**Background**

A university mechatronics department shows its work at open days and uses the same equipment in class. It wants a desktop robot arm with six axes and a two-finger gripper that picks up small drinks bottles by the cap and sets them down elsewhere on the table. Its own students and workshop will build it, one a year, each for a single table.

**Goals**

- Carry 0.25 kg in the gripper at full reach.
- Reach at least 650 mm from the base's vertical axis, also with the hand pointing down.
- Swing at least 120° to each side.
- Turn every axis at 15°/s or more under load.
- Grip caps and objects from 25 to 35 mm wide.
- Find its own zero position after switching on, without measuring tools.
- When the stop is pressed or the mains fail, the arm must not fall on what lies below. A droop at the hand is acceptable.

**Constraints**

- The table has four M6 threads, equally spaced on a circle of 244 mm.
- Power comes from a separate cabinet with a 24 V, 240 W supply, the controls and the stop button. The cables to the cabinet must unplug at the arm.
- One person carries the arm to the table: 8 kg at most.
- It runs for up to an hour at a time, indoors and dry, at 15 to 30 °C.
- Visitors stand at the table, so fingers should not reach running drive parts from outside.
- Bought parts and material should cost no more than about €1,000. Student labour is not counted.

## Design

**What the reach asks of each joint**

With the hand pointing down, the hand adds nothing to the reach, so the links alone must cover 650 mm. They need some length in hand, since the wrist stands about 300 mm up when the jaws hold a cap 200 mm above the table. I set the shoulder axis 82 mm ahead of the base axis and 176 mm above the table. The upper arm is 310 mm. The wrist lies 353 mm along and 75 mm across from the elbow, which is 361 mm in a straight line. That gives 82 + 310 + 361 = 753 mm hand down with the arm level, 82 + √(671² − 124²) = 741 mm over such a cap, and 753 + 107 = 860 mm with the hand stretched out.

The worst load is the arm stretched level with 0.25 kg in the jaws. I estimate 2.0 kg for the upper arm, 1.0 kg for elbow and forearm, 0.25 kg for the wrist and 0.3 kg for the hand.

- Shoulder: 9.81 × (2.0 × 0.17 + 1.0 × 0.42 + 0.25 × 0.65 + 0.3 × 0.72 + 0.25 × 0.77) = 13 N m.
- Elbow: the same loads, each 0.31 m nearer, without the upper arm: 4.2 N m.
- Wrist pitch: 9.81 × (0.3 × 0.05 + 0.25 × 0.10) = 0.4 N m. Forearm roll sees the same when the hand is bent sideways.

**Holding the arm up without power**

The stop cuts the supply, so shoulder and elbow must hold themselves.

| Shoulder drive | Result |
|---|---|
| 50:1 worm gearbox straight on the axis | 0.55 N m × 0.75 × 50 × 0.5 = 10 N m: too little for 13 |
| Planetary gearbox with a power-off brake | Holds, but needs a brake and its wiring at shoulder and elbow |
| 50:1 worm, then toothed belts 20 to 50 teeth | 125:1, 25 N m at the limit and self-locking: chosen |

The gearbox lies in the back of the shoulder housing, behind the base axis, where its weight partly balances the arm. Its shaft comes out of both sides and drives two T5 belts, 16 mm wide. At the rated 18 N m each belt pulls 18 / (2 × 0.0398) = 226 N. I estimate 27 N m for the pair, so one belt alone would fall below the rating.

The elbow also gets a worm gearbox, with its stepper along the upper arm. Driving the elbow by belt from the shoulder would take 0.46 kg off the arm. At 0.19 m that saves only 0.9 N m of 13, and it needs another belt through the shoulder. Two like gears and a 12 to 56 tooth stage bring the elbow to 233:1.

**Torque, axis by axis**

| Axis | Needs, N m | Rated, N m | Speed | Drive |
|---|---|---|---|---|
| Base | 1.0 | 1.5 | 30°/s | NEMA 17, gears 12 to 100 |
| Shoulder | 13 | 18 | 20°/s | worm and belts |
| Elbow | 4.2 | 6.8 | 30°/s | worm and gears |
| Forearm roll | 0.4 | 0.45 | 60°/s | NEMA 17, planetary 5.18:1 |
| Wrist pitch | 0.4 | 0.62 | 60°/s | servo, gears 24 to 32 |
| Tool roll | 0.05 | 0.18 | 90°/s | micro servo |

The base only accelerates the arm: about 0.95 kg m² brought to 30°/s in half a second. Tool roll is taken with the load 20 mm off centre.

**A base that fits the table's circle**

The threads lie 122 mm from the axis. A drum of 100 mm radius leaves room for lugs, washers and nuts outside it. Inside go a 100-tooth wheel of module 1.25 and its motor, 70 mm off the axis. The turntable's spindle runs in two thin bearings 60 mm apart. The arm's tilting moment is about 16 N m, so each takes 16 / 0.06 = 270 N, against a rating of 6.1 kN. The spindle has a 24 mm bore for cables.

**Jaws that stay parallel**

Jaws on plain pivots, 50 mm long, would tilt by about 6° between the 25 and 35 mm caps and touch at one edge. I use parallel links of 24 mm instead. Two meshed sectors move both fingers from one servo, and the jaws open from 0 to 40 mm. At 0.18 N m each jaw presses with 0.18 / (2 × 0.024 × cos 25°) = 4.1 N on a 30 mm cap, and 4.0 N on a 25 mm one. Holding 2.45 N then needs a friction coefficient of up to 0.31, so the jaws get rubber pads.

**Materials for one arm a year**

One arm cannot pay for moulds, and milled aluminium links would use up the budget. Strength does not call for metal either: the upper arm's 4 mm walls see less than 1 MPa. So the structure is printed, and steel is kept for shafts and small gears.

| Pieces | Material | Process and what it asks |
|---|---|---|
| Drum halves, turntable, base wheel, cheeks, shoulder cover and wheels, elbow wheel, forearm tube, gear cover, hatch, hand link, gripper | PLA | Filament printing; gears lie flat so that teeth are solid walls |
| Base lid, shoulder frame, drive spacer, arm root, upper arm, elbow housing, sleeve, wrist spindle and body, roll hub, clamp, pinion spacers | PETG | Filament printing; most of these hold or surround a motor, servo or the board, and PETG stands more heat |
| Five axles and shafts | Steel C45 | Turned from bar, flats milled for locking screws |
| Jaw pads | NBR | Laser-cut sheet, glued |
| Arm board | FR4 | Two-layer circuit board |

Pressed bearing seats are reamed or bored after printing, and the spindles' journals turned. Machine screws that hold in a print go into brass heat-set inserts.

The main bought parts are the motors, gearboxes, servos, bearings, belts, pulleys, metal gears, coupling, connectors, switches and a 50 mm fan that blows at the shoulder's motor.

**Small pinions and printed wheels**

Stock 12-tooth steel pinions keep the wheels small. A full-height wheel tooth would dig into the pinion's root, so the printed teeth stand only 0.7 modules out. At the elbow, 6.8 N m gives 6.8 / 0.042 = 162 N at the teeth, about 13.5 MPa in a 20 mm wide PLA wheel. PLA breaks at about 50 MPa; whether the teeth creep under a standing load belongs in the hour's test at 30 °C.

**Getting wires past six joints**

Two 25-pole sockets on the base's back take the cabinet's cables. One serves the base's motor and home switch and, up the hollow spindle, the shoulder's motor, fan and home switch. The other feeds a 16-core harness of 9 mm. It loops outside behind the base and is clamped to the arm's root. A small board there splits the harness and makes 5 V for the servos. From it the forearm's leads pass beside the elbow wheel and lie slack in the elbow housing. The servos' leads run on through the wrist's hollow spindle, and the gripper's crosses the last two joints outside, with a plug.

Axes 1 to 4 find zero on a reed switch and magnet at one end of their range. The shoulder homes first, which lifts the arm. The servos know their own angles.

**Assembly and service**

The drum is bolted down first, then the lid with its turntable, then the shoulder frame. The worm drive slides in from the far side. The arm's root is hung in the belts and the cheeks close on its axle. A 5.7 mm spacer goes in behind the gearbox, and four screws from behind draw the gearbox against it. That sets the belts 0.9 mm beyond their slack centres; a thinner spacer retightens worn belts. Upper arm, elbow, forearm, wrist and hand follow. The elbow's pinion goes into the fork from above, between its two guards, before the wheel closes the way. A hatch in the arm's back reaches the board's plugs, and a slot in the forearm reaches the coupling.

**Check against the brief**

| Target | Verdict |
|---|---|
| 0.25 kg at full reach | Met by calculation with the load's centre between the jaws; forearm roll has the least in hand, 0.45 against 0.4 N m. At rest its driver halves the current, which leaves 1.2 × 0.45 / 1.3 = 0.42 N m, too close on estimated masses: that driver must be set to keep its full 0.9 A. Missed for a bottle held out level by its cap: with its centre 100 mm beyond the jaws it asks 0.64 N m of wrist pitch and forearm roll, so bottles hang: I have the controller keep the hand pointing down for as long as it holds one. Grip on wet caps to be tested |
| 650 mm reach | Met: 741 mm hand down over a 200 mm high cap, 860 mm stretched |
| 120° each way | 135° by the drive; the outside harness loop is to be tested at both ends |
| 15°/s | Met: slowest is the shoulder, 20°/s |
| 25 to 35 mm objects | Met: 0 to 40 mm |
| Finds its zero | Met, by switches and servo sensors |
| No fall without power | Met at shoulder and elbow by the self-locking worms, which carry 13 / 2.5 = 5.2 N m of their 12 and 4.2 / 4.67 = 0.9 N m of their 3.5; wrist and forearm roll let the hand droop. Missed at the jaws, which lose their grip and drop what they hold. A spring must draw them shut with at least 4.1 N each; its hooks, and a length that pulls this hard on a 25 mm cap and still lets the jaws open to 40 mm, have to be worked out. Opening them against it takes 2 × 4.1 × 0.024 = 0.2 N m, and a little more as the spring stretches; the servo stalls at 0.54 N m, so its set limit of 0.2 N m must be raised and the jaws held open only briefly |
| Table threads | Met: four M6 studs on 244 mm |
| 24 V, 240 W | Met: 4.9 A of motor currents and 3.5 A of fused feeds, 8.4 A of 10 |
| Cables unplug | Met: two sockets |
| 8 kg | About 7 kg by estimate; to be weighed |
| An hour's running at 30 °C | To be tested; PLA is the limit |
| Fingers kept out | Missed at the gripper, whose sectors are open. They need a fixed cover, and its hold on the frame, clear of the swinging links and the servos' leads, has to be worked out. The shoulder's belts are covered. At the elbow a bare fork would leave 17 mm under the wheel, enough for the teeth to draw a finger in, so a 3 mm wall stands before and behind the pinion, 1 mm off the wheel's teeth. The rest of the elbow wheel's rim stays bare, but it only swings with the forearm and runs against nothing but the walls' edges, where the gap takes no finger |
| €1,000 | Not costed; printing, open-loop steppers, stock gears and worms in place of brakes serve it, but the parts list must be priced before anything is ordered |

Two weak spots stay open. The steppers have no encoders, so a lost step goes unnoticed until the next homing; how often the controller must home during a run has to be found in trials. Gear play shows at the fingertips: the base's 0.32 mm at 62.5 mm radius grows to 3.8 mm at 741 mm, or 1.9 mm to each side, where a 35 mm cap leaves the open jaws 2.5 mm. If they knock such caps, the base wheel's teeth must be printed with less play. No joint is sealed, which a dry room allows.

I have yet to put the sectors' cover, the jaws' spring and their servo's higher limit into the model that follows, and I won't release it for building without all three. The controller's rule lies outside the model, but must work before the arm lifts its first bottle.

design.py (build123d, millimetres) builds the pieces and their assembly, and ends with product, the parts list, where each made piece names the folder of its shop programs. Its other words: bodies: what moves as one, the first standing still; joins: how the copies of a body hold; joints: a tree, each at 0 in the pose drawn; holds_by: the pair that keeps a setting, or hand, or load; loops: pins that close a linkage; couples: gears, screws, belts and cables; cables: drawn only; order: each copy with the way it comes from, and how far; show: about six seconds of the product at work; stands: false if it is held, hung or bolted down; mounted: what a wall, door or bench holds; in_place: wound, tied or threaded where it sits; yearly: how many are made in a year; spec: the ratings, loads, sizes and flows of such a product; drives: what moves each axis; tools: tool points with their payload. Part 1 of 4:

FILE: design.py
"""01: a printed six-axis desktop arm with a two-finger gripper.

Each link's pieces are built in that link's frame: X across the arm, Z along the link.
"""
from dataclasses import dataclass
from functools import cache
from math import acos, asin, atan2, cos, degrees, hypot, pi, radians, sin, sqrt, tan

from build123d import *


# ---------------------------------------------------------------- axes and pose
SHOULDER_Y, SHOULDER_Z = -82, 176  # axis 2, from the foot of axis 1
UPPER_ARM = 310  # axis 2 to axis 3
FOREARM_OFFSET = 75  # axis 3 to the forearm's centre line
FOREARM = 353  # axis 3 to the wrist centre
SWING, LEAN, BEND, PITCH = 12, 46, 54, 75
SWING_RANGE, LEAN_RANGE, BEND_RANGE, ROLL_RANGE, PITCH_RANGE = (-135, 135), (-30, 90), (0, 150), (-90, 90), (-90, 100)
PAYLOAD = 0.25  # kg

# ---------------------------------------------------------------- fits and standard parts
FIT = 0.2  # between prints that push together
PRESS = 0.03  # the grip of a bearing or dowel in a print; these seats and journals are reamed, bored or turned after printing
SLIP = 0.04  # a turned journal's play in its bearing
PIVOT = 3.2  # the gripper's links turn on M3 screws
LEAD_IN = 0.5
LAND = 1.2  # what a print keeps of an edge that would run out to nothing
CLEAR = {2: 2.4, 3: 3.4, 4: 4.5, 5: 5.5, 6: 6.6}
PITCHES = {2: 0.4, 3: 0.5, 4: 0.7, 5: 0.8, 6: 1}
CAP_HEAD = {3: (5.5, 2.5), 4: (7, 3), 5: (8.5, 4), 6: (10, 5)}  # ISO 4762: diameter, key
BUTTON_HEAD = {3: (5.7, 1.65, 2), 4: (7.6, 2.2, 2.5)}  # ISO 7380: diameter, height, key
SUNK_HEAD = {3: (6.72, 1.86, 2), 4: (8.96, 2.48, 2.5)}  # ISO 10642: diameter, depth, key
PAN_HEAD = {2: (4, 1.6), 2.2: (4.2, 1.8), 5: (9.5, 4.15)}  # ISO 7045 and 7049: diameter, height
LOCK_NUT = {3: (5.5, 2.4, 4), 4: (7, 3.2, 5), 6: (10, 5.2, 7)}  # ISO 10511: across flats, hexagon, height
WASHER = {2.5: (2.7, 6, 0.5), 4: (4.3, 9, 0.8), 6: (6.4, 12, 1.6)}  # ISO 7089
LARGE_WASHER = (5.3, 15, 1)  # ISO 7093, M5
B688, B608, B6900, B6708, B6808, B6810 = (8, 16, 5), (8, 22, 7), (10, 22, 6), (40, 50, 6), (40, 52, 7), (50, 65, 7)  # bore, outside, width
REED_D, REED_L, MAGNET_D, MAGNET_H = 5, 17, 6, 3  # home switches
ROD, ROD_FLAT, ROD_BAR = 7.99, 3.3, 9.525  # the shafts that slide through 8 mm bores, axis to their flats, and the bar that they are turned from
DSUB_SCREWS, DSUB_BODY, DSUB_CUT = 47.04, (41.3, 10.7), (42.5, 11.4)  # D-sub 25 to IEC 60807: rear shell and panel cut-out
POST_FLATS, POST_H, POST_DEPTH = 5.5, 5, 3.5  # its jack posts
FAN, FAN_DEPTH, FAN_SCREWS, FAN_HOLE = 50, 10, 40, 4.3
SERVO_L, SERVO_W, SERVO_AXIS, SERVO_UP, SERVO_DOWN = 22.8, 12.2, 6.1, 6.8, 15.9  # micro servo case, from under its ears
SERVO_EARS, SERVO_EAR_T, SERVO_HOLE, SERVO_COLLAR, SERVO_LEAD = 32.3, 2.5, 8.6, 4, -11.9
HORN_TOP, HORN_T, HORN_HUB, HORN_REACH, HORN_W = 15, 1.5, 7.2, 18, 4
LOW_SERVO, LOW_AXIS, LOW_UP, LOW_DOWN = (40.4, 20), 10.1, 7.5, 17  # standard servo, low profile, from under its ears
LOW_EARS, LOW_HOLES, LOW_COLLAR, SPLINE_D, SPLINE_H = 54.5, (49.5, 10), 1.2, 5.9, 3.8


@dataclass(frozen=True)
class Motor:
    """A stepper with a NEMA face."""
    side: float
    length: float
    screws: float
    pilot: float
    shaft: float
    reach: float


BASE_MOTOR = Motor(42.3, 60, 31, 22, 5, 24)  # NEMA 17
ROLL_MOTOR = Motor(42.3, 34, 19.8, 22, 8, 20)  # NEMA 17 behind a planetary gearbox
GEARBOX_D, GEARBOX_L, MOTOR_CORNER, MOTOR_SOCKET, SHAFT_FLAT = 36, 27, 4.5, 5, 0.5  # each shaft's flat is filed on as far as its set screw


@dataclass(frozen=True)
class WormMotor:
    """A NEMA 17 stepper on a self-locking worm gearbox. Z is the output's axis, and the motor lies toward -x."""
    box: tuple  # x, y and z, from and to
    flange: tuple  # the middle of the motor's face
    length: float  # the motor's
    shaft: float
    reach: float
    side: float = 42.3


SHOULDER_MOTOR = WormMotor(((-35, 35), (-48, 35), (-21, 21)), (-45, -25, 0), 48, 11, 66)  # size 25, its keyed shaft out of both sides
ELBOW_MOTOR = WormMotor(((-40, 18), (-20, 20), (-33, 0)), (-44, 0, -16.5), 34, 8, 15)  # 58 x 40
SHOULDER_HOLES, SHOULDER_KEY = [(y, z) for y in (22, -28) for z in (15, -15)], (4, 7, 22)  # M5 in the gearbox's end; DIN 6885: width, top from the axis, length
ELBOW_HOLES, ELBOW_BUSH, ELBOW_FLAT = [(x, y) for x in (13, -35) for y in (15, -15)], 13, 3  # M4 in the gearbox's face


@dataclass(frozen=True)
class Belt:
    """A toothed belt with its two pulleys."""
    pitch: float
    teeth: int
    width: float
    large: int
    small: int
    back: float  # outside the pitch line
    land: float  # inside the pitch line
    tooth: tuple  # width at the root, at the tip, and height
    draw: float  # how far the pulleys are drawn apart beyond the loose belt's centres, to take up the play and tension it

    def radius(self, teeth):
        return teeth * self.pitch / (2 * pi)

    @property
    def centres(self):
        big, little, span = self.radius(self.large), self.radius(self.small), self.teeth * self.pitch / 3
        for _ in range(20):
            a = asin((big - little) / span)
            span = (self.teeth * self.pitch - pi * (big + little) - 2 * a * (big - little)) / (2 * cos(a))
        return span + self.draw


SHOULDER_BELT = Belt(5, 100, 16, 50, 20, 0.5, 0.5, (2.65, 1.8, 1.2), draw=0.9)  # T5
PULLEY_FLANGE, PULLEY_HUB = 1, (24, 7)  # diameter, length
PINION_TEETH, BACKLASH, STUB = 12, 0.25, 0.7  # the pinions are unshifted; their wheels' teeth stand 0.7 modules out, to clear the pinions' roots
STOCK_PLAY = 0.07  # what a bought gear's teeth are cut thin by

# ---------------------------------------------------------------- base
DRUM_R, DRUM_H, DRUM_WALL, DRUM_FLOOR = 100, 100, 3.5, 2.3
FLOOR_HOLE, FENCE_R, FENCE_ANGLES, FENCE_Z = 120, (65.5, 68), (46, 94), (17, 33)
SPLIT_FLANGE, SPLIT_X, SPLIT_Z = (84, 12), 90, (30, 60)
LUG_R, LUG_W, LUG_H, GUSSET_H, GUSSET_R = 122, 22, 15, 28, 112
STUD = 25  # M6 studs, as far as they stand out of the table
LID_TOP, LID_SCREW_R, LID_BOSS, LID_ANGLES = 105, 91, 11, (15, 52.5, 90, 127.5, 165)
LID_RIBS, LID_RIB_R, LID_RIB_H, LID_RIB_T = range(55, 306, 50), 84, 20, 2.7  # from the motor's side
PORT_R, PORT_ANGLES, PORT_Z, PORT_WALL, GLAND_ANGLE, GLAND_Z, GLAND_WALL = 99, (109, 71), (36, 68), 2.5, 146, 82, 3
DRUM_VENTS = ((range(80, 101, 4), 25, 30), ((80, 84, 96, 100), 82, 24), (range(146, 167, 4), 38, 44))  # angles, height and length
HUB_R, HUB_BORE, HUB_Z, SHELF_T, SHELF_W = 37.5, 57, 38, 6, 26
BASE_MOTOR_ANGLE, BASE_MODULE, BASE_TEETH, BASE_WHEEL_Z = -109, 1.25, 100, (20.4, 30)
BASE_CENTRES = BASE_MODULE * (BASE_TEETH + PINION_TEETH) / 2
SPINDLE_BORE, SPINDLE_WALL, SPINDLE_PCD, SPINDLE_END, DOG_W, DOG_H = 24, 6, 37, HUB_Z - 0.4, 6, 4
BASE_BEARING_Z, BASE_SHOULDER = (HUB_Z, LID_TOP - B6810[2]), B6810[0] + 4.5
BASE_JOURNALS, BASE_STEP_Z = (B6810[0] - SLIP, B6810[0] + PRESS), BASE_BEARING_Z[1] - 1  # the spindle slides into the lower bearing, and is pressed into the upper
TURNTABLE_R, TURNTABLE_Z, TAB_ANGLE, TAB_W, HOME_R = 75, 106, 21, 22, 80

# ---------------------------------------------------------------- shoulder
FLOOR_Z, FLOOR_TOP, HOUSING_TOP, HOUSING_BACK, HOUSING_X = 114, 122, 242, 134, 80
NOSE_R, ROOF_ANGLE, CHIN_ANGLE, CHIN_R, HEEL_R, HEEL_Y, EDGE_R = 46, 8, 32, 40, 46, 146, 18
FRAME_X, MOTOR_X, HOUSING_WALL, BACK_WALL, CHEEK_WALL = 46.5, 38, 4.2, 14, 2.9
CHEEK_X, CHEEK_ROOM, AXLE_SHOULDER, AXLE_END, AXLE_D, AXLE_FLAT = 46.7, 68, 69, 79, 12.7, 5.6
COVER_Y, COVER_T, COVER_X, COVER_SCREWS = 57, 3, (60, 75), ((56, 77), (68, 127))
MOTOR_Z, MOTOR_SLIDE, RAIL_X, FAN_AT = 186, 5, (13.5, 16.5), (35, 166)  # the gearbox's output, its way forward, and the rails under it
MOTOR_Y = SHOULDER_Y + sqrt(SHOULDER_BELT.centres**2 - (MOTOR_Z - SHOULDER_Z) ** 2)
RAIL_TOP = MOTOR_Z + SHOULDER_MOTOR.box[1][0] - 0.3
DRIVE_SPACER = HOUSING_BACK - BACK_WALL - MOTOR_Y - SHOULDER_MOTOR.box[0][1]
GUARD_X, GUARD_Y = (45.8, 47.4), -62
TIE_BOLTS, TIE_SPIGOT, TIE_HEAD_X = ((-20, 129), (-3, 192), (124.5, 148), (124.5, 222)), (10, 3), 58.8
DOWELS, DOWEL_D, DOWEL_DEPTH, FRAME_SCREWS = ((-30, 10), (30, 10)), 4, 5, ((28, -45), (22, 64.5))
WHEEL_X, WHEEL_PCD, BELT_X = (45, 47.5, 66), 44, 48.7
WHEEL_KEY = (20, 24)  # an oblong boss, so that the two wheels only go on with their teeth in line

# ---------------------------------------------------------------- upper arm
ARM_HALF, ARM_CHAMFER, ARM_FACE, ARM_WALL = 45, (17, 13), (-32, 44), 4
ROOT_END, SPIGOT_END, SPIGOT_WALL, ROOT_BOSS = 97, 136, 6.8, (30, 30)  # the bosses for the axle: radius, and from the middle
ROOT_KEY, ROOT_LOCK_X = 157, 36  # direction of the axle's flats, and the locking screws on them
AXLE_JOURNAL, AXLE_EDGE, AXLE_FLATS = B6900[0] - 0.01, 0.3, [(s * ROOT_LOCK_X - 5, s * ROOT_LOCK_X + 5) for s in (-1, 1)]
ARM_SCREW_Z, ARM_SCREW_Y = 129, (-11, 21)
HARNESS_D, HARNESS_Y, HARNESS_Z, HARNESS_ANGLE, CLAMP_Z, CLAMP_SCREWS, CLAMP_SQUEEZE = 9, 1, 84, 40, 78, 13, 0.8
CLAMP_BED = (8, 68, 6.5)  # on the root, under the clamp: width, foot and height
BOARD_SIZE, BOARD_Y, BOARD_T, BOARD_HOLES = (72, 58), 5, 1.6, (62, 48)
SOCKETS = {"harness": (14, 0), "elbow motor": (24, 14.5), "roll motor": (8, 14.5), "wrist servo": (-9, 14.5),  # on the board
           "elbow home": (19, 23.5), "roll home": (8, 23.5), "gripper servos": (-12, 23.5)}
HATCH_Z, HATCH_SIZE, HATCH_OPENING, HATCH_SCREWS, HATCH_T = 167, (72, 56), (52, 48), (62, 42), 2  # in the arm's back, over the sockets
FLARE_Z, FORK_X, FORK_GAP, FORK_FLOOR = (236, 258), 55, 28, 250
FORK_LOCK_ANGLE, FORK_LOCK_X = 133, (37.5, 47.5)
ELBOW_MODULE, ELBOW_TEETH, ELBOW_WHEEL_W, PINION_ANGLE = 1.5, 56, 20, 250
ELBOW_CENTRES = ELBOW_MODULE * (ELBOW_TEETH + PINION_TEETH) / 2
COUNTER_Y, COUNTER_Z = ELBOW_CENTRES * cos(radians(PINION_ANGLE)), UPPER_ARM + ELBOW_CENTRES * sin(radians(PINION_ANGLE))
COUNTER_X, COUNTER_BEARING_X, SPACER_D, SPACER_L = (-49, 32.5), (FORK_GAP, -18), 11.4, 6.8
FORK_GUARDS, FORK_GUARD_T, FORK_GUARD_R = (COUNTER_Y - 15, COUNTER_Y + 12), 3, ELBOW_MODULE * (ELBOW_TEETH / 2 + STUB) + 1  # before and behind the pinion, 1 mm off the wheel's teeth
ELBOW_MOTOR_X, ELBOW_MOTOR_Y, WEB_T, WEB_Z = -22.5, -7, 4, 179
TRANSFER_TEETH, TRANSFER_X, TRANSFER_HUB = 28, (-41.5, -33.5), (20, 8)  # two like gears join the gearbox to the countershaft
ELBOW_MOTOR_Z = COUNTER_Z - sqrt((ELBOW_MODULE * TRANSFER_TEETH) ** 2 - (COUNTER_Y - ELBOW_MOTOR_Y) ** 2)
GEAR_ROOM_X, GEAR_COVER_X, GEAR_COVER_Y, GEAR_COVER_Z = -30, -42.8, 22, (168, 290)
VENT_W, VENT_PITCH = 2.5, 7
ELBOW_REED, FORK_WAY = (21.7, 0), (13, 26)

# ---------------------------------------------------------------- forearm
TUBE_HALF, TUBE_CORNER, TUBE_WALL, SEAM_Z, TUBE_END = 32.5, 13, 3, 152, 298
SLOPE_TOP, SLOPE_FOOT, SLOPE_R = 46, -26, 40
EAR_R, EAR_X, EAR_BOSS_R, ELBOW_PCD = 39.5, (16, 27.3), 22, 34
SEAM_SCREW_Z, SEAM_SCREW_Y, SLOT_Z, SLOT_SIZE = (129, 172), 12, 174, (10, 7)
SLEEVE_Z, SLEEVE_CORNER, SLEEVE_ROOM, BULKHEAD_Z = (118, 184), 14.5, (44.6, 52), (150, 154)
COUPLING_Z, COUPLING_D, COUPLING_L, COUPLING_SCREWS = 155, 19, 25, (5, 20)
ROLL_SHAFT_Z, ROLL_BEARING_Z, ROLL_HUB_Z, ROLL_HOME_R = (171, 240), (242, 274), (222, 234), 23
SPINDLE_RIBS, SPINDLE_RIB_R, SPINDLE_ROOM, PRELOAD_GAP = (0, 105, -105), 15, 16, 0.8
ROLL_JOURNAL, ROLL_SHOULDER = B6808[0] - SLIP, B6808[0] + 4

# ---------------------------------------------------------------- wrist and hand
WRIST_R, WRIST_ROOM, WRIST_REAR, WRIST_FLAT, WRIST_WALL = 32.5, 29.8, -54, 20.5, 2.5
WRIST_SCREW_Z, LUG_END, DISC_Z = -48, -43.5, (-71, -67)
WRIST_PLATE_X, CRADLE_T, WRIST_BOSS_X, WRIST_SLIDE = (2, 7.5), 2, 14.5, 0.4
WRIST_MODULE, WRIST_TEETH, WRIST_GEAR_X, WRIST_GEAR_W, WRIST_HUB = 1, (24, 32), 14, (5, 6), (16, 10)  # pinion and wheel
LEAD_HOLE, LEAD_SLOT = (-14, 28, -37), (11, 5)  # on the far side of the crown, behind where the raised hand comes to lie
ORANGE_LEAD = ((-6, 35.5, -37), (14, 34, -34), (29, 24, -28), (40, 6, -26), (54, -16, -23), (70, -36, -17))  # it crosses the crown clear of the raised hand
PLUG_AT, PLUG_WAY = (85, -22, 53), (1, -0.2, 0.1)
HAND_R, HAND_TOP, HAND_GAP, HAND_FLOOR, HAND_END, HAND_LOCK_X = 33, 31, 21.2, 33.2, 49.5, 26
TOOL_BEARING_Z, TOOL_SERVO_Z, TOOL_SCREW_ANGLE, KEEPER_R, HORN_FLOAT = 40.2, 51, -54, 17.8, 0.3
TOOL_HUB, TOOL_SHOULDER = B6708[0] + PRESS, B6708[0] + 3.2

# ---------------------------------------------------------------- gripper
PALM_Y, PALM_Z, SKIRT_Z = 17, (50, 61), 68
INNER_PIVOT, OUTER_PIVOT, LINK, LINK_ANGLE, LINK_RANGE = (13, 57.5), (27, 56.3), 24, 25, (-11.5, 40)
LINK_Y, LINK_R, LINK_WEB, WINDOW = (17.3, 21), 4, (4.3, 6.3), (31, 8)
JAW_X, JAW_TIP, JAW_TIP_Z, JAW_WIDE_Z, JAW_TIP_Y = 15, 26, 107, 85, 16.5
PAD_T, PAD_INSET = 1, 0.5
SECTOR_MODULE, SECTOR_TEETH = 1, 26
GRIP_SERVO_Y = -LINK_Y[0] - HORN_T + HORN_TOP
INNER_KNUCKLE, OUTER_KNUCKLE = [(x + LINK * sin(radians(LINK_ANGLE)), z + LINK * cos(radians(LINK_ANGLE))) for x, z in (INNER_PIVOT, OUTER_PIVOT)]

# ---------------------------------------------------------------- the links' frames
BASE = Rot(0, 0, -SWING)
TURRET = Location()
ARM = Pos(0, SHOULDER_Y, SHOULDER_Z) * Rot(LEAN, 0, 0)
ELBOW = ARM * Pos(0, 0, UPPER_ARM) * Rot(BEND, 0, 0)
TUBE = ELBOW * Pos(0, FOREARM_OFFSET, 0)
WRIST = TUBE * Pos(0, 0, FOREARM)
HAND = WRIST * Rot(PITCH, 0, 0)
SIDES = (1, -1)  # near, far
UP, DOWN, CUT = (0, 0, 1), (0, 0, -1), Mode.SUBTRACT


# ================================================================ modelling helpers
def polar(r, angle):
    return r * cos(radians(angle)), r * sin(radians(angle))


def spot(frame, point=(0, 0, 0)):
    return [round(v, 4) for v in (frame * Pos(*point)).position]


def way(frame, vector=UP):
    return [round(v, 6) + 0.0 for v in (frame * Pos(*vector)).position - frame.position]


def seat(at, out=UP, x=None):
    """A place whose z points out of the work."""
    return Plane(origin=at, x_dir=x, z_dir=out).location


def across(x, y=0, z=0, side=1, turn=0):
    """A place whose z lies across the arm, toward that side, and whose x is turned from Y toward Z."""
    return seat((x, y, z), (side, 0, 0), (0, *polar(1, turn)))


def radial(r, angle, z):
    return seat((*polar(r, angle), z), (*polar(1, angle), 0), UP)


def rod(places, d, z0, z1, mode=Mode.ADD):
    with Locations(*[p * Pos(0, 0, (z0 + z1) / 2) for p in places]):
        Cylinder(d / 2, abs(z1 - z0), mode=mode)


def drill(places, d, z0, z1):
    rod(places, d, z0, z1, CUT)


def slots(places, d, z0, z1, slide, turn=0):
    """Holes drawn out by slide each way, along each place's x or turned from it."""
    for place in places:
        with BuildSketch(Plane(place * Pos(0, 0, z0))) as opening:
            SlotCenterToCenter(2 * slide, d, rotation=turn)
        extrude(opening.sketch, amount=z1 - z0, mode=CUT)


def vents(place, count, length, depth):
    """A row of air slots that lie along the place's x."""
    slots([place * Pos(0, (k - (count - 1) / 2) * VENT_PITCH, 0) for k in range(count)], VENT_W, 1, -depth, (length - VENT_W) / 2)


def nut_pockets(places, d, depth):
    for place in places:
        with BuildSketch(Plane(place)) as pocket:
            RegularPolygon(LOCK_NUT[d][0] / 2 + 0.1, 6, major_radius=False)
        extrude(pocket.sketch, amount=depth, mode=CUT)


def bore(places, d, depth, lead=LEAD_IN):
    """A seat with a lead-in, sunk from each place."""
    drill(places, d, 0, -depth)
    with Locations(*[p * Pos(0, 0, -lead / 2) for p in places]):
        Cone(d / 2, d / 2 + lead, lead, mode=CUT)


def pilot_holes(close, others, d, depth):
    """A round seat, and slots that point at it, for pins that locate one print on another."""
    bore([close], d, depth)
    for far in others:
        line = (far.inverse() * close).position
        slots([far], d, 0, -depth, 0.7, degrees(atan2(line.Y, line.X)))


def block(x, y, z, mode=Mode.ADD, at=Location()):
    with Locations(at * Pos(sum(x) / 2, sum(y) / 2, sum(z) / 2)):
        Box(abs(x[1] - x[0]), abs(y[1] - y[0]), abs(z[1] - z[0]), mode=mode)


def both(half):
    return -half, half


def outline(*points, mode=Mode.ADD):
    """A polygon, anticlockwise whichever way its corners are given."""
    area = sum(a[0] * b[1] - a[1] * b[0] for a, b in zip(points, points[1:] + points[:1]))
    Polygon(*(points if area > 0 else points[::-1]), align=None, mode=mode)


def corner(sketch, x, y):
    return sketch.vertices().sort_by_distance((x, y, 0))[0]


def turned(*points):
    """Revolves an outline of (radius, z) about Z."""
    with BuildSketch(Plane.XZ) as profile:
        outline(*points)
    revolve(profile.sketch, Axis.Z)


def hex_socket(key, top, depth):
    with BuildSketch(Plane.XY.offset(top)) as socket:
        RegularPolygon(key / 2, 6, major_radius=False)
    extrude(socket.sketch, amount=-depth, mode=CUT)


def d_hole(d, flat):
    """A round hole with a flat toward +x."""
    with BuildSketch() as hole:
        Circle(d / 2)
        with Locations((flat + d / 2, 0)):
            Rectangle(d, d, mode=CUT)
    return hole.sketch


def gear_outline(module, teeth, play=0.0, addendum=1.0, only=None):
    """Involute teeth of 20 degrees, the first toward +x. only: the teeth of a sector."""
    r, angle = module * teeth / 2, radians(20)
    base, tip, root = r * cos(angle), r + module * addendum, r - module * 1.25
    involute = lambda a: tan(a) - a
    half = lambda at: degrees((pi * module / 2 - play) / (2 * r) + involute(angle) - involute(acos(base / max(at, base))))
    low, step = max(root, base), 360 / teeth
    flank = (low, (low + tip) / 2, tip)
    with BuildSketch() as tooth:
        with BuildLine():
            for way in SIDES:
                ThreePointArc(*[polar(at, way * half(at)) for at in flank])
                Line(polar(root - module, way * half(low)), polar(low, way * half(low)))
            for at, spread in ((root - module, half(low)), (tip, half(tip))):
                Line(polar(at, -spread), polar(at, spread))
        make_face()
    with BuildSketch() as gear:
        Circle(root)
        if only:
            outline((0, 0), *[polar(2 * r, k * step) for k in (only[0] - 0.4, *only, only[-1] + 0.4)], mode=Mode.INTERSECT)
        with Locations(*[Rot(0, 0, k * step) for k in only or range(teeth)]):
            add(tooth.sketch)
    return gear.sketch


def pinion_turn(wheel_turn, line, teeth, own=PINION_TEETH):
    """How a pinion stands, within one of its own teeth, to mesh with a wheel that has a tooth at wheel_turn; line runs from wheel to pinion."""
    return (line + 180 - (wheel_turn - line) * teeth / own + 180 / own) % (360 / own)


def pulley_outline(belt, teeth):
    """A pulley's rim, with a groove toward +x."""
    r, (root, tip, height) = belt.radius(teeth) - belt.land, belt.tooth
    with BuildSketch() as rim:
        Circle(r)
        with PolarLocations(r, teeth):
            Polygon((0.2, root / 2 + 0.15), (-height - 0.15, tip / 2 + 0.1), (-height - 0.15, -tip / 2 - 0.1), (0.2, -root / 2 - 0.15), align=None, mode=CUT)
    return rim.sketch


# ================================================================ screws and where they sit
@dataclass
class Fixing:
    """Like screws: where their heads bear, and the heat-set inserts that they reach through grip."""
    name: str
    kind: str
    d: float
    length: float
    frame: Location
    seats: list
    grip: float = 0
    insert: float = 0
    locked: bool = False

    def piece(self, what="screw"):
        return f"{self.name} {what}" + (", nylon patch" if self.locked and what == "screw" else "")

    @property
    def faces(self):
        return [s * Pos(0, 0, -self.grip) for s in self.seats]

    def clear(self, sink=0.0, wider=0.0):
        """Cuts the clearance holes, and the heads' counterbores to a height of sink."""
        seats = self.seats
        drill(seats, CLEAR[self.d] + wider, 0, -self.grip)
        if self.kind == "ISO10642":
            head = SUNK_HEAD[self.d][0]
            with Locations(*[s * Pos(0, 0, -(head - self.d) / 4) for s in seats]):
                Cone(self.d / 2, head / 2, (head - self.d) / 2, mode=CUT)
            drill(seats, head, 0, 1)
        elif sink:
            drill(seats, CAP_HEAD[self.d][0] + 1 + wider, 0, sink)

    def sockets(self, only=slice(None)):
        """Cuts the inserts' holes, deep enough for the screws' tips."""
        drill(self.faces[only], self.d + 1, 1, -max(self.insert, self.length - self.grip) - 1)

    def through(self, mouth, reach=40):
        """Cuts the holes of locking screws, which pass through their inserts and bear with their tips."""
        drill(self.faces, mouth, 0, reach)
        drill(self.faces, self.d + 1, 0, -self.insert)
        drill(self.seats, CLEAR[self.d], 0, -self.length - 1)

    def screws(self):
        return [self.frame * s * make_screw(self.kind, self.d, self.length) for s in self.seats]

    def inserts(self):
        return [self.frame * s * make_insert(self.d, self.insert) for s in self.faces]

    def washers(self, size):
        return [self.frame * s * Pos(0, 0, -size[2]) * make_washer(size) for s in self.seats]

    def nuts(self):
        return [self.frame * s * make_lock_nut(self.d) for s in behind(self.seats, self.grip)]

    def copies(self, what="screw", only=slice(None)):
        return [f"{self.piece(what)}-{k + 1}" for k in range(len(self.seats))][only]

    def steps(self, what="screw", only=slice(None), travel=None):
        """Puts them in along their holes, one step for each direction; nuts come from the rear."""
        ways, out = {}, -1 if what == "nut" else 1
        for copy, place in zip(self.copies(what, only), self.seats[only]):
            ways.setdefault(tuple(way(self.frame * place, (0, 0, out))), []).append(copy)
        return [{"put": copies, "from": list(w), "travel": travel or self.length + 60} for w, copies in ways.items()]


def square(place, pitch):
    return [place * Pos(a * pitch / 2, b * pitch / 2, 0) for a in SIDES for b in SIDES]


def behind(seats, depth):
    """The same places seen from the other side of the work."""
    return [s * Pos(0, 0, -depth) * Rot(180, 0, 0) for s in seats]


def set_screw(place, flat, length):
    """The top of a set screw whose tip bears on a flat toward the place's +x."""
    return place * seat((flat + length, 0, 0), (1, 0, 0))


CAP, BUTTON, SUNK, PAN, GRUB, TAPPING, POST = "ISO4762", "ISO7380", "ISO10642", "ISO7045", "ISO4026", "TAPPING", "jack post"

# Base
AT_BASE_MOTOR = Rot(0, 0, BASE_MOTOR_ANGLE) * seat((BASE_CENTRES, 0, HUB_Z), DOWN, (0, 1, 0))
BASE_WHEEL_TURN = BASE_MOTOR_ANGLE + 180  # its stop lug faces away from the motor in the middle of the range
AT_BASE_ROTOR = seat(AT_BASE_MOTOR.position, DOWN, (*polar(1, pinion_turn(BASE_WHEEL_TURN + SWING, BASE_MOTOR_ANGLE, BASE_TEETH) + 240), 0))
AT_BASE_WHEEL = Rot(0, 0, BASE_WHEEL_TURN)
BASE_PINION_Z, BASE_PINION_W, BASE_PINION_HUB = 7.5, 10.5, (13, 6)
AT_PORTS = [radial(PORT_R, a, z) for a, z in zip(PORT_ANGLES, PORT_Z)]
AT_GLAND = radial(PORT_R - 0.5, GLAND_ANGLE, GLAND_Z)
AT_BASE_REED = seat((*polar(HOME_R, TAB_ANGLE + SWING_RANGE[1]), LID_TOP - 0.5))  # each magnet meets its switch at one end of the range
AT_BASE_MAGNET = seat((*polar(HOME_R, TAB_ANGLE), TURNTABLE_Z), DOWN)
SPLIT = Fixing("Drum", CAP, 4, 20, BASE, [seat((s * SPLIT_X, -SPLIT_FLANGE[1], z), (0, -1, 0)) for s in SIDES for z in SPLIT_Z], SPLIT_FLANGE[1], 8)
LID = Fixing("Lid", SUNK, 4, 12, BASE, [seat((*polar(LID_SCREW_R, s * a), LID_TOP)) for s in (-1, 1) for a in LID_ANGLES], LID_TOP - DRUM_H, 8)
AT_LUGS = [seat((*polar(LUG_R, a), LUG_H)) for a in (-45, -135, 45, 135)]
PORT = Fixing("Port", POST, 3, 8, BASE, [p * Pos(s * DSUB_SCREWS / 2, 0, 1) * Rot(0, 0, 30) for p in AT_PORTS for s in SIDES], 1 + PORT_WALL)
BASE_MOTOR_FIX = Fixing("Base motor", CAP, 3, 8, BASE, square(AT_BASE_MOTOR * Pos(0, 0, 4), BASE_MOTOR.screws), 4)
BASE_PINION_FIX = Fixing("Base pinion", GRUB, 3, 4, BASE, [set_screw(AT_BASE_ROTOR * Pos(0, 0, BASE_PINION_Z + BASE_PINION_W + 3), BASE_MOTOR.shaft / 2 - SHAFT_FLAT, 4)], locked=True)
BASE_WHEEL_FIX = Fixing("Base wheel", CAP, 4, 20, TURRET, [AT_BASE_WHEEL * seat((*polar(SPINDLE_PCD / 2, a), SPINDLE_END - 12.4), DOWN) for a in (45, 135, 225, 315)], 12.4, 8, locked=True)

# Shoulder
BELT_TURN = degrees(atan2(MOTOR_Z - SHOULDER_Z, MOTOR_Y - SHOULDER_Y))
SHOULDER_PHASE = (LEAN + ROOT_KEY - BELT_TURN) * SHOULDER_BELT.large / 360 % 1
PULLEY_TURN, PULLEY_X = BELT_TURN + SHOULDER_PHASE * 360 / SHOULDER_BELT.small, BELT_X - 0.5 - PULLEY_FLANGE - PULLEY_HUB[1]
AT_SHOULDER_MOTOR, AT_SHOULDER_ROTOR = across(0, MOTOR_Y, MOTOR_Z), across(0, MOTOR_Y, MOTOR_Z, 1, PULLEY_TURN)
AT_PULLEYS = [across(s * PULLEY_X, MOTOR_Y, MOTOR_Z, s, PULLEY_TURN) for s in SIDES]
AT_SHOULDER_WHEELS = [across(s * WHEEL_X[0], side=s, turn=ROOT_KEY) for s in SIDES]
AT_SLOT = Pos(0, SHOULDER_Y, SHOULDER_Z) * Rot(LEAN_RANGE[0], 0, 0) * seat((0, FRAME_X, 0), (0, -1, 0), (1, 0, 0))  # the slot's back wall
AT_ROOT_MAGNET = seat((0, ARM_HALF, 0), (0, 1, 0))
AT_FAN = across(CHEEK_WALL - HOUSING_X, *FAN_AT, -1)
FRAME = Fixing("Frame", CAP, 4, 10, TURRET, [seat((s * x, y, FLOOR_Z + 3.8)) for s in SIDES for x, y in FRAME_SCREWS], 3.8, 6)
SHOULDER_MOTOR_FIX = Fixing("Shoulder motor", CAP, 5, 30, TURRET, [seat((z, HOUSING_BACK + LARGE_WASHER[2], MOTOR_Z + y), (0, 1, 0)) for y, z in SHOULDER_HOLES], LARGE_WASHER[2] + BACK_WALL + DRIVE_SPACER, locked=True)
SHOULDER_PULLEY_FIX = Fixing("Shoulder pulley", GRUB, 4, 5, TURRET, [set_screw(at * Pos(0, 0, PULLEY_HUB[1] / 2) * Rot(0, 0, a), flat, 5)  # on the key, and a quarter turn on
                                                                     for at in AT_PULLEYS for a, flat in ((0, SHOULDER_KEY[1]), (90, SHOULDER_MOTOR.shaft / 2))], locked=True)
TIE = Fixing("Cheek", CAP, 5, 110, TURRET, [across(-TIE_HEAD_X, y, z, -1) for y, z in TIE_BOLTS], TIE_HEAD_X + CHEEK_X - TIE_SPIGOT[1], 8)
COVER = Fixing("Cover", SUNK, 3, 8, TURRET, [seat((s * x, y, HOUSING_TOP)) for s in SIDES for x, y in COVER_SCREWS], COVER_T, 6)
FAN_FIX = Fixing("Fan", TAPPING, 5, 13, TURRET, square(AT_FAN * Pos(0, 0, CHEEK_WALL), FAN_SCREWS), CHEEK_WALL)
WHEEL = Fixing("Shoulder wheel", CAP, 5, 20, ARM, [s for w in AT_SHOULDER_WHEELS for s in square(w * Pos(0, 0, 12), WHEEL_PCD / sqrt(2))], 12, 8)
ROOT_LOCK = Fixing("Shoulder axle", CAP, 4, 30, ARM, [set_screw(across(s * ROOT_LOCK_X, turn=ROOT_KEY), AXLE_FLAT, 30) for s in SIDES], 12, 8, locked=True)

# Upper arm
AT_HARNESS = seat((ARM_HALF, HARNESS_Y, HARNESS_Z), (sin(radians(HARNESS_ANGLE)), 0, -cos(radians(HARNESS_ANGLE))))
AT_BOARD = Pos(0, BOARD_Y, SPIGOT_END)
AT_HATCH = seat((0, ARM_HALF, HATCH_Z), (0, 1, 0), (1, 0, 0))
COUNTER_TURN = pinion_turn(BEND, PINION_ANGLE, ELBOW_TEETH) + 180
TRANSFER_TURN = pinion_turn(COUNTER_TURN, degrees(atan2(ELBOW_MOTOR_Z - COUNTER_Z, ELBOW_MOTOR_Y - COUNTER_Y)), TRANSFER_TEETH, TRANSFER_TEETH)
TRANSFER_W = TRANSFER_X[1] - TRANSFER_X[0]
AT_COUNTER = across(0, COUNTER_Y, COUNTER_Z, 1, COUNTER_TURN)
AT_ELBOW_MOTOR, AT_ELBOW_ROTOR = [across(ELBOW_MOTOR_X, ELBOW_MOTOR_Y, ELBOW_MOTOR_Z, -1, turn) for turn in (90, TRANSFER_TURN)]
AT_TRANSFER_GEARS = [across(TRANSFER_X[0], ELBOW_MOTOR_Y, ELBOW_MOTOR_Z, 1, TRANSFER_TURN), across(TRANSFER_X[1], COUNTER_Y, COUNTER_Z, -1, COUNTER_TURN)]
AT_TRANSFER_HUBS = [at * Pos(0, 0, TRANSFER_W + TRANSFER_HUB[1] / 2) for at in AT_TRANSFER_GEARS]
ELBOW_PINION_W, ELBOW_PINION_HUB = 22, (17, 10)
SPACER_X = ELBOW_PINION_W / 2 + ELBOW_PINION_HUB[1] + 0.1, -ELBOW_PINION_W / 2 - 0.1 - SPACER_L
AT_ELBOW_REED = seat((*ELBOW_REED, UPPER_ARM - EAR_R - 2))
AT_ELBOW_MAGNET = seat((*ELBOW_REED, -EAR_R), DOWN)
ARM_FIX = Fixing("Arm", SUNK, 4, 10, ARM, [across(s * ARM_HALF, y, ARM_SCREW_Z, s) for s in SIDES for y in ARM_SCREW_Y], ARM_WALL + FIT, 6)
CLAMP = Fixing("Clamp", BUTTON, 3, 8, ARM, [across(ARM_HALF + 3, HARNESS_Y + s * CLAMP_SCREWS, CLAMP_Z) for s in SIDES], 3, 6)
BOARD = Fixing("Board", CAP, 3, 6, ARM, [AT_BOARD * Pos(a * BOARD_HOLES[0] / 2, b * BOARD_HOLES[1] / 2, BOARD_T) for a in SIDES for b in SIDES], BOARD_T, 6)
HATCH = Fixing("Hatch", BUTTON, 3, 8, ARM, [AT_HATCH * Pos(a * HATCH_SCREWS[0] / 2, b * HATCH_SCREWS[1] / 2, 0) for a in SIDES for b in SIDES], HATCH_T, 6)
ELBOW_MOTOR_FIX = Fixing("Elbow motor", CAP, 4, 10, ARM, [AT_ELBOW_MOTOR * Pos(x, y, WEB_T + WASHER[4][2]) for x, y in ELBOW_HOLES], WEB_T + WASHER[4][2], locked=True)
TRANSFER_FIX = Fixing("Transfer gear", GRUB, 4, 6, ARM, [set_screw(at, flat, 6) for at, flat in zip(AT_TRANSFER_HUBS, (ELBOW_FLAT, ROD_FLAT))], locked=True)
COUNTER_FIX = Fixing("Countershaft", GRUB, 4, 5, ARM, [set_screw(AT_COUNTER * Pos(0, 0, ELBOW_PINION_W / 2 + 5), ROD_FLAT, 5)], locked=True)
GEAR_COVER = Fixing("Gear cover", BUTTON, 3, 8, ARM, [across(-ARM_HALF, y, z, -1) for y, z in ((-24, 174), (16, 174), (16, 246), (15, 282))], GEAR_COVER_X + ARM_HALF, 6)
FORK_LOCK = Fixing("Elbow axle", CAP, 4, 35, ARM, [set_screw(across(s * x, 0, UPPER_ARM, 1, FORK_LOCK_ANGLE), ROD_FLAT, 35) for s in SIDES for x in FORK_LOCK_X], 17, 8, locked=True)

# Forearm
AT_ROLL_MOTOR = Pos(0, 0, BULKHEAD_Z[0]) * Rot(0, 0, -90)
AT_ROLL_REED = seat((0, ROLL_HOME_R, ROLL_HUB_Z[1] - 2))
AT_ROLL_MAGNET = seat((*polar(ROLL_HOME_R, 90 - ROLL_RANGE[0]), ROLL_HUB_Z[1]), DOWN)
ELBOW_FIX = Fixing("Elbow wheel", CAP, 4, 50, ELBOW, [across(EAR_X[1] - 4.5, *polar(ELBOW_PCD / 2, a)) for a in (0, 120, 240)], 2 * EAR_X[1] - 10)
SEAM = Fixing("Sleeve", BUTTON, 4, 10, TUBE, [across(s * TUBE_HALF, b * SEAM_SCREW_Y, z, s) for z in SEAM_SCREW_Z for s in SIDES for b in SIDES], TUBE_WALL + FIT, 6)
ROLL_MOTOR_FIX = Fixing("Roll motor", CAP, 3, 8, TUBE, square(Pos(0, 0, BULKHEAD_Z[1]), ROLL_MOTOR.screws), BULKHEAD_Z[1] - BULKHEAD_Z[0])
COUPLING_FIX = Fixing("Coupling", GRUB, 4, 5, TUBE, [set_screw(Pos(0, 0, COUPLING_Z + z), flat, 5) for z, flat in zip(COUPLING_SCREWS, (ROLL_MOTOR.shaft / 2 - SHAFT_FLAT, ROD_FLAT))], locked=True)
ROLL_LOCK = Fixing("Roll shaft", GRUB, 3, 6, TUBE, [set_screw(Pos(0, 0, ROLL_HUB_Z[0] + 5), ROD_FLAT, 6)], 1, 4, locked=True)
ROLL_HUB = Fixing("Roll hub", CAP, 3, 12, TUBE, [seat((*polar(SPINDLE_RIB_R, a), ROLL_HUB_Z[1]), DOWN) for a in SPINDLE_RIBS], 6.5, 6, locked=True)

# Wrist, hand and gripper
ROLL_JOURNAL_Z = ROLL_HUB_Z[1] + ROLL_HUB.grip - FOREARM, ROLL_BEARING_Z[1] + B6808[2] - FOREARM
WRIST_SERVO_Z, WRIST_SERVO_X = -WRIST_MODULE * sum(WRIST_TEETH) / 2, WRIST_PLATE_X[0] - SERVO_EAR_T
SPLINE_TOP = LOW_UP + LOW_COLLAR + SPLINE_H
AT_WRIST_SERVO, AT_WRIST_ROTOR = [across(WRIST_SERVO_X, 0, WRIST_SERVO_Z, 1, turn) for turn in (90, pinion_turn(PITCH, 270, *WRIST_TEETH[::-1]))]
AT_WRIST_PINION, AT_WRIST_WHEEL = AT_WRIST_ROTOR * Pos(0, 0, LOW_UP + LOW_COLLAR + FIT), across(WRIST_GEAR_X, side=-1)
LOW_EAR_HOLES = [(LOW_AXIS - LOW_SERVO[0] / 2 + a * LOW_HOLES[0] / 2, b * LOW_HOLES[1] / 2) for a in SIDES for b in SIDES]
AT_TOOL_SERVO = seat((0, 0, TOOL_SERVO_Z), DOWN, (0, -1, 0))
AT_GRIP_SERVO = seat((INNER_PIVOT[0], GRIP_SERVO_Y, INNER_PIVOT[1]), (0, -1, 0), DOWN)
AT_DRIVE_LINK, AT_IDLER_LINK = [Pos(s * INNER_PIVOT[0], 0, INNER_PIVOT[1]) * Rot(0, s * LINK_ANGLE, 0) for s in SIDES]
AT_GRIP_HORN = AT_DRIVE_LINK * seat((0, GRIP_SERVO_Y, 0), (0, -1, 0), DOWN)
AT_PADS = [Rot(0, 0, a) * across(JAW_X, 0, JAW_WIDE_Z) for a in (0, 180)]
AT_OUTER_LINKS = [Rot(0, 0, a) * Pos(OUTER_PIVOT[0], 0, OUTER_PIVOT[1]) * Rot(0, LINK_ANGLE, 0) for a in (0, 180)]
WRIST_SERVO_FIX = Fixing("Wrist servo", CAP, 4, 8, WRIST, behind([AT_WRIST_SERVO * Pos(x, y, 0) for x, y in LOW_EAR_HOLES], 0), SERVO_EAR_T, 5)
WRIST_PINION_FIX = Fixing("Wrist pinion", BUTTON, 3, 6, WRIST, [AT_WRIST_PINION * Pos(0, 0, WRIST_GEAR_W[0])], locked=True)
WRIST_WHEEL_FIX = Fixing("Wrist wheel", GRUB, 4, 4, HAND, [set_screw(AT_WRIST_WHEEL * Pos(0, 0, WRIST_GEAR_W[1] + WRIST_HUB[1] / 2), ROD_FLAT, 4)], locked=True)
WRIST_FIX = Fixing("Wrist body", BUTTON, 3, 8, WRIST, [radial(WRIST_R - 1, a, WRIST_SCREW_Z) for a in (0, 90, -90)], WRIST_R - 1 - WRIST_ROOM + 2 * FIT, 6)
HAND_LOCK = Fixing("Wrist axle", GRUB, 3, 12, HAND, [set_screw(across(s * HAND_LOCK_X), ROD_FLAT, 12) for s in SIDES], 1, 6, locked=True)
TOOL_LOCK = Fixing("Tool bearing", GRUB, 3, 6, HAND, [radial(B6708[1] / 2 + 6, TOOL_SCREW_ANGLE + a, TOOL_BEARING_Z + B6708[2] / 2) for a in (0, 180)], 0, 4, locked=True)
KEEPER = Fixing("Keeper", TAPPING, 2.2, 6.5, HAND, [seat((s * KEEPER_R, 0, TOOL_BEARING_Z - WASHER[2.5][2]), DOWN) for s in SIDES], WASHER[2.5][2])  # their washers hold the hub in its bearing
ROLL_HORN = Fixing("Roll horn", PAN, 2, 4, HAND, [AT_TOOL_SERVO * Pos(0, 0, HORN_TOP)])
HORN = Fixing("Horn", PAN, 2, 6, HAND, [AT_GRIP_HORN * Pos(0, 0, LINK_Y[1] + GRIP_SERVO_Y)])
SERVO_FIX = Fixing("Servo", TAPPING, 2.2, 8, HAND, [*behind([AT_TOOL_SERVO * Pos(SERVO_HOLE, 0, 0)], 0), AT_GRIP_SERVO * Pos(SERVO_HOLE, 0, SERVO_EAR_T)], SERVO_EAR_T)
OUTER_BOLT = Fixing("Outer link", CAP, 3, 50, HAND, [seat((s * x, LINK_Y[1], z), (0, 1, 0)) for s in SIDES for x, z in (OUTER_PIVOT, OUTER_KNUCKLE)], 2 * LINK_Y[1])
INNER_BOLT = Fixing("Inner link", CAP, 3, 45, HAND, [seat((s * x, PALM_Y, z), (0, 1, 0)) for s, (x, z) in ((1, INNER_KNUCKLE), (-1, INNER_KNUCKLE), (-1, INNER_PIVOT))], PALM_Y + LINK_Y[1])


# ================================================================ base
@cache
def drum_room():
    """The drum's inside, less the flanges at the split and the screws' bosses."""
    with BuildPart() as room:
        rod([Location()], 2 * (DRUM_R - DRUM_WALL), DRUM_FLOOR, DRUM_H)
        rod([Location()], FLOOR_HOLE, 0, DRUM_FLOOR)  # the key's way to the base wheel's screws
        for s in SIDES:
            block((s * SPLIT_FLANGE[0], s * DRUM_R), both(SPLIT_FLANGE[1]), (0, DRUM_H), CUT)
        for screw in SPLIT.seats:
            block(both(SPLIT_X - SPLIT_FLANGE[0]), both(SPLIT_X - SPLIT_FLANGE[0]), (0, 50), CUT, screw)
        for angle in [s * a for s in SIDES for a in LID_ANGLES]:
            with BuildSketch(Plane.XZ.rotated((0, 0, angle))) as boss:
                outline((LID_SCREW_R - LID_BOSS / 2, DRUM_H), (LID_SCREW_R - LID_BOSS / 2, DRUM_H - 12), (DRUM_R, DRUM_H - 30), (DRUM_R, DRUM_H))
            extrude(boss.sketch, amount=LID_BOSS / 2, both=True, mode=CUT)
    return room.part


def half_drum(side):
    """Wall, floor and two lugs on that side of the split."""
    Cylinder(DRUM_R, DRUM_H, align=(Align.CENTER, Align.CENTER, Align.MIN))
    for angle in (45 * side, 135 * side):
        with BuildSketch() as foot:
            with Locations(Rot(0, 0, angle) * Pos((DRUM_R + LUG_R) / 2, 0)):
                SlotCenterToCenter(LUG_R - DRUM_R, LUG_W)
        extrude(foot.sketch, amount=LUG_H)
        with BuildSketch(Plane.XZ.rotated((0, 0, angle))) as gusset:
            outline((DRUM_R - 2, LUG_H), (GUSSET_R, LUG_H), (DRUM_R - 2, GUSSET_H + 2))
        extrude(gusset.sketch, amount=LUG_W / 2 - 1, both=True)
    add(drum_room(), mode=CUT)
    block(both(2 * DRUM_R), (0, -side * 2 * DRUM_R), (0, DRUM_H), CUT)
    drill(AT_LUGS, CLEAR[6], 0, -LUG_H)
    LID.sockets()


def make_front_drum():
    with BuildPart() as drum:
        half_drum(-1)
        SPLIT.clear(sink=40)
        with BuildSketch(Plane.XZ.offset(30)):  # the counterbores' mouths are opened outward
            with Locations(*[(s * (SPLIT_X + 4), z) for s in SIDES for z in SPLIT_Z]):
                Rectangle(8, CAP_HEAD[4][0] + 1.2)
        extrude(amount=20, mode=CUT)
        for s in SIDES:  # grooves for the rear half's tongues
            block((s * SPLIT_X - 2 - FIT, s * SPLIT_X + 2 + FIT), (-2.4, 0), (69.6, DRUM_H), CUT)
    return drum.part


def make_rear_drum():
    with BuildPart() as drum:
        half_drum(1)
        SPLIT.sockets()
        for s in SIDES:  # tongues
            with BuildSketch(Plane.YZ.offset(s * SPLIT_X)):
                outline((0, 70), (-2, 72), (-2, DRUM_H), (0, DRUM_H))
            extrude(amount=2, both=True)
        with BuildSketch(Plane.XZ.rotated((0, 0, FENCE_ANGLES[0]))):  # a fence keeps the rising cables off the base wheel
            outline(*[(r, DRUM_FLOOR) for r in FENCE_R], *[(r, FENCE_Z[1]) for r in FENCE_R[::-1]])
        revolve(axis=Axis.Z, revolution_arc=FENCE_ANGLES[1] - FENCE_ANGLES[0])
        block((FLOOR_HOLE / 2, FENCE_R[1] + 1), both(22), (DRUM_FLOOR, FENCE_Z[0]), CUT, Rot(0, 0, sum(FENCE_ANGLES) / 2))
        for port in AT_PORTS:  # pads and cut-outs for two D-sub 25
            block(both(29.5), both(8), (-8, -2), at=port)
            block(both(28), both(7), (0, 3), CUT, port)
            block(both(DSUB_CUT[0] / 2), both(DSUB_CUT[1] / 2), (-9, 0), CUT, port)
            block(both(DSUB_SCREWS / 2), both(CLEAR[3] / 2), (-9, 0), CUT, port)
        PORT.clear()
        nut_pockets(behind(PORT.seats, PORT.grip), 3, 7)
        for angles, z, length in DRUM_VENTS:  # air for the base motor
            slots([radial(DRUM_R, a, z) for a in angles], VENT_W, 1, -DRUM_WALL - 1, (length - VENT_W) / 2)
        rod([AT_GLAND], 28, 0, -GLAND_WALL)  # M16 gland
        drill([AT_GLAND], 16.4, 0, -6)
        drill([AT_GLAND], 24, 0, 3)
        drill([AT_GLAND], 27, -GLAND_WALL, -12)
    return drum.part

def make_base_lid():
    at_shelf, pocket = Rot(0, 0, BASE_MOTOR_ANGLE), BASE_MOTOR.side / 2 + 1
    low, top = BASE_BEARING_Z
    with BuildPart() as lid:
        with BuildSketch(Plane.XY.offset(DRUM_H)):
            Circle(DRUM_R)
        extrude(amount=LID_TOP - DRUM_H)
        chamfer(lid.edges().sort_by(Axis.Z)[-1], 1)
        # Pilots into the drum, bearing hub, ribs and motor shelf
        with BuildSketch(Plane.XY.offset(DRUM_H)):
            Circle(DRUM_R - DRUM_WALL - FIT)
            Circle(DRUM_R - DRUM_WALL - 3, mode=CUT)
            Rectangle(2 * polar(LID_SCREW_R, LID_ANGLES[1])[0], 2 * DRUM_R, mode=Mode.INTERSECT)
            with Locations(*[Rot(0, 0, s * a) * Pos(LID_SCREW_R, 0) for s in SIDES for a in LID_ANGLES[1:-1]]):
                Rectangle(20, LID_BOSS + 2 * FIT, mode=CUT)
        extrude(amount=-1.6)
        turned((0, HUB_Z), (HUB_R, HUB_Z), (HUB_R, top - 14), (HUB_R + 3, top - 11), (HUB_R + 3, DRUM_H), (0, DRUM_H))
        for angle in LID_RIBS:
            with BuildSketch(Plane.XZ.rotated((0, 0, BASE_MOTOR_ANGLE + angle))):
                outline((HUB_R - 1, DRUM_H), (HUB_R - 1, DRUM_H - LID_RIB_H), (HUB_R + 3, DRUM_H - LID_RIB_H), (LID_RIB_R, DRUM_H - 2), (LID_RIB_R, DRUM_H))
            extrude(amount=LID_RIB_T / 2, both=True)
        block((34, 80), both(SHELF_W), (HUB_Z - SHELF_T, HUB_Z), at=at_shelf)
        block((80, 90.5), both(20), (HUB_Z - SHELF_T, HUB_Z), at=at_shelf)
        for s in SIDES:
            block((26, 80), (s * pocket, s * SHELF_W), (HUB_Z, DRUM_H), at=at_shelf)
        block((BASE_CENTRES - 10, 80), (-SHELF_W, -pocket), (DRUM_H - 18, DRUM_H), CUT, at_shelf)  # way for the motor's plug
        # The motor is pushed home until its pilot lies in the slot's round end, which sets the gears' centres
        drill([AT_BASE_MOTOR], BASE_MOTOR.pilot + FIT, 0, SHELF_T)
        block((BASE_CENTRES, DRUM_R), both((BASE_MOTOR.pilot + FIT) / 2), (HUB_Z - SHELF_T, HUB_Z), CUT, at_shelf)
        BASE_MOTOR_FIX.clear(sink=3)
        with BuildSketch(Plane.XZ):  # two bearings, far apart, carry the arm's moment
            outline((0, low), (HUB_BORE / 2, low), (HUB_BORE / 2, low + 10), (HUB_R - 4.5, low + 16), (HUB_R - 4.5, top - 10), (HUB_BORE / 2, top - 4), (HUB_BORE / 2, LID_TOP), (0, LID_TOP))
        revolve(axis=Axis.Z, mode=CUT)
        bore([seat((0, 0, low), DOWN), seat((0, 0, LID_TOP))], B6810[1] - PRESS, B6810[2])
        rod([AT_BASE_REED], REED_D + 4, -1, -REED_L + 3)
        drill([AT_BASE_REED], REED_D, 1, -REED_L)
        LID.clear()
    return lid.part


def make_turntable():
    end, (low, top), way_r, inside = SPINDLE_END, [d / 2 for d in BASE_JOURNALS], SPINDLE_BORE / 2, B6810[0] / 2 - SPINDLE_WALL
    with BuildPart() as table:
        turned((way_r + 1, end), (low - LEAD_IN, end), (low, end + LEAD_IN), (low, BASE_STEP_Z - 1), (top, BASE_STEP_Z), (top, LID_TOP),  # hollow spindle
               (BASE_SHOULDER / 2, LID_TOP), (BASE_SHOULDER / 2, TURNTABLE_Z), (TURNTABLE_R, TURNTABLE_Z), (TURNTABLE_R, FLOOR_Z), (inside, FLOOR_Z), (inside, end + 20), (way_r, end + 11), (way_r, end + 1))
        with BuildSketch(Plane.XY.offset(TURNTABLE_Z)):
            with Locations(Rot(0, 0, TAB_ANGLE) * Pos(DRUM_R - 20, 0)):
                SlotOverall(40, TAB_W)
        extrude(amount=FLOOR_Z - TURNTABLE_Z)
        with BuildSketch(Plane.XY.offset(TURNTABLE_Z)):  # pockets between the ribs to the front screws; the rear, which the arm's weight lifts, is solid
            Circle(TURNTABLE_R - 4)
            Rectangle(2 * TURNTABLE_R, TURNTABLE_R, align=(Align.CENTER, Align.MIN), mode=CUT)
            Circle(HUB_R, mode=CUT)
            with Locations(*[Rot(0, 0, degrees(atan2(y, s * x))) for s in SIDES for x, y in FRAME_SCREWS[:1]]):
                Rectangle(TURNTABLE_R, 12, align=(Align.MIN, Align.CENTER), mode=CUT)
        extrude(amount=5, mode=CUT)
        for angle in (0, 90):
            block(both(B6810[0]), both(DOG_W / 2 + 0.1), (end, end + DOG_H + 0.4), CUT, AT_BASE_WHEEL * Rot(0, 0, angle))
        BASE_WHEEL_FIX.sockets()
        FRAME.sockets()
        bore([seat((*p, FLOOR_Z)) for p in DOWELS], DOWEL_D - PRESS, DOWEL_DEPTH)
        drill([AT_BASE_MAGNET], MAGNET_D, 0, -MAGNET_H)
    return table.part


def make_base_wheel():
    low, top = BASE_WHEEL_Z
    with BuildPart() as wheel:
        with BuildSketch(Plane.XY.offset(low)):
            add(gear_outline(BASE_MODULE, BASE_TEETH, BACKLASH, STUB))
            with PolarLocations(41, 6, 30):
                Circle(10, mode=CUT)
        extrude(amount=top - low)
        rod([Location()], BASE_SHOULDER, top, SPINDLE_END)  # it seats on the spindle's end, just clear of the bearing
        with BuildSketch(Plane.XY.offset(SPINDLE_END)):  # crossed dogs centre and drive it
            for angle in (0, 90):
                Rectangle(B6810[0] - 2, DOG_W, rotation=angle)
        extrude(amount=DOG_H)
        block((53, 60), both(13), (top, HUB_Z - 1))  # stop lug
        bore([seat((0, 0, low), DOWN)], SPINDLE_BORE, 30, 2)
        heads = [AT_BASE_WHEEL.inverse() * s for s in BASE_WHEEL_FIX.seats]
        drill(heads, CLEAR[4], 0, -BASE_WHEEL_FIX.grip)
        drill(heads, CAP_HEAD[4][0] + 1, 0, 6)
    return wheel.part


# ================================================================ shoulder
@cache
def housing_outline():
    """The shoulder housing from the side, before its top and back are cut flat."""
    brow, chin, nose = [Vector(SHOULDER_Y, SHOULDER_Z) + polar(NOSE_R, a) for a in (90 + ROOF_ANGLE, 270 - CHIN_ANGLE, 180)]
    throat = (chin.X + (chin.Y - FLOOR_Z) / tan(radians(CHIN_ANGLE)), FLOOR_Z)
    with BuildSketch() as side:
        with BuildLine():
            ThreePointArc(brow, nose, chin)
            Polyline(chin, throat, (HEEL_Y, FLOOR_Z), (HEEL_Y, brow.Y + (HEEL_Y - brow.X) * tan(radians(ROOF_ANGLE))), brow)
        make_face()
        fillet(corner(side, *throat), CHIN_R)
        fillet(corner(side, HEEL_Y, FLOOR_Z), HEEL_R)
    return side.sketch


def housing_room(inset):
    with BuildSketch() as room:
        add(housing_outline())
        offset(amount=-inset)
    return room.sketch


@cache
def housing_skin():
    with BuildPart() as skin:
        extrude(Plane.YZ * housing_outline(), amount=HOUSING_X, both=True)
        fillet([e for f in skin.faces().filter_by(Axis.X) for e in f.edges()], EDGE_R)
        block(both(HOUSING_X + 1), (-HEEL_Y, HOUSING_BACK), (0, HOUSING_TOP), Mode.INTERSECT)
    return skin.part


def cover_outline(gap=0.0):
    with BuildSketch(Plane.XY.offset(HOUSING_TOP - COVER_T)) as plan:
        outline(*[(s * (x + gap), y) for s, x, y in ((1, COVER_X[0], COVER_Y - gap), (1, COVER_X[1], HOUSING_BACK), (-1, COVER_X[1], HOUSING_BACK), (-1, COVER_X[0], COVER_Y - gap))])
    return plan.sketch
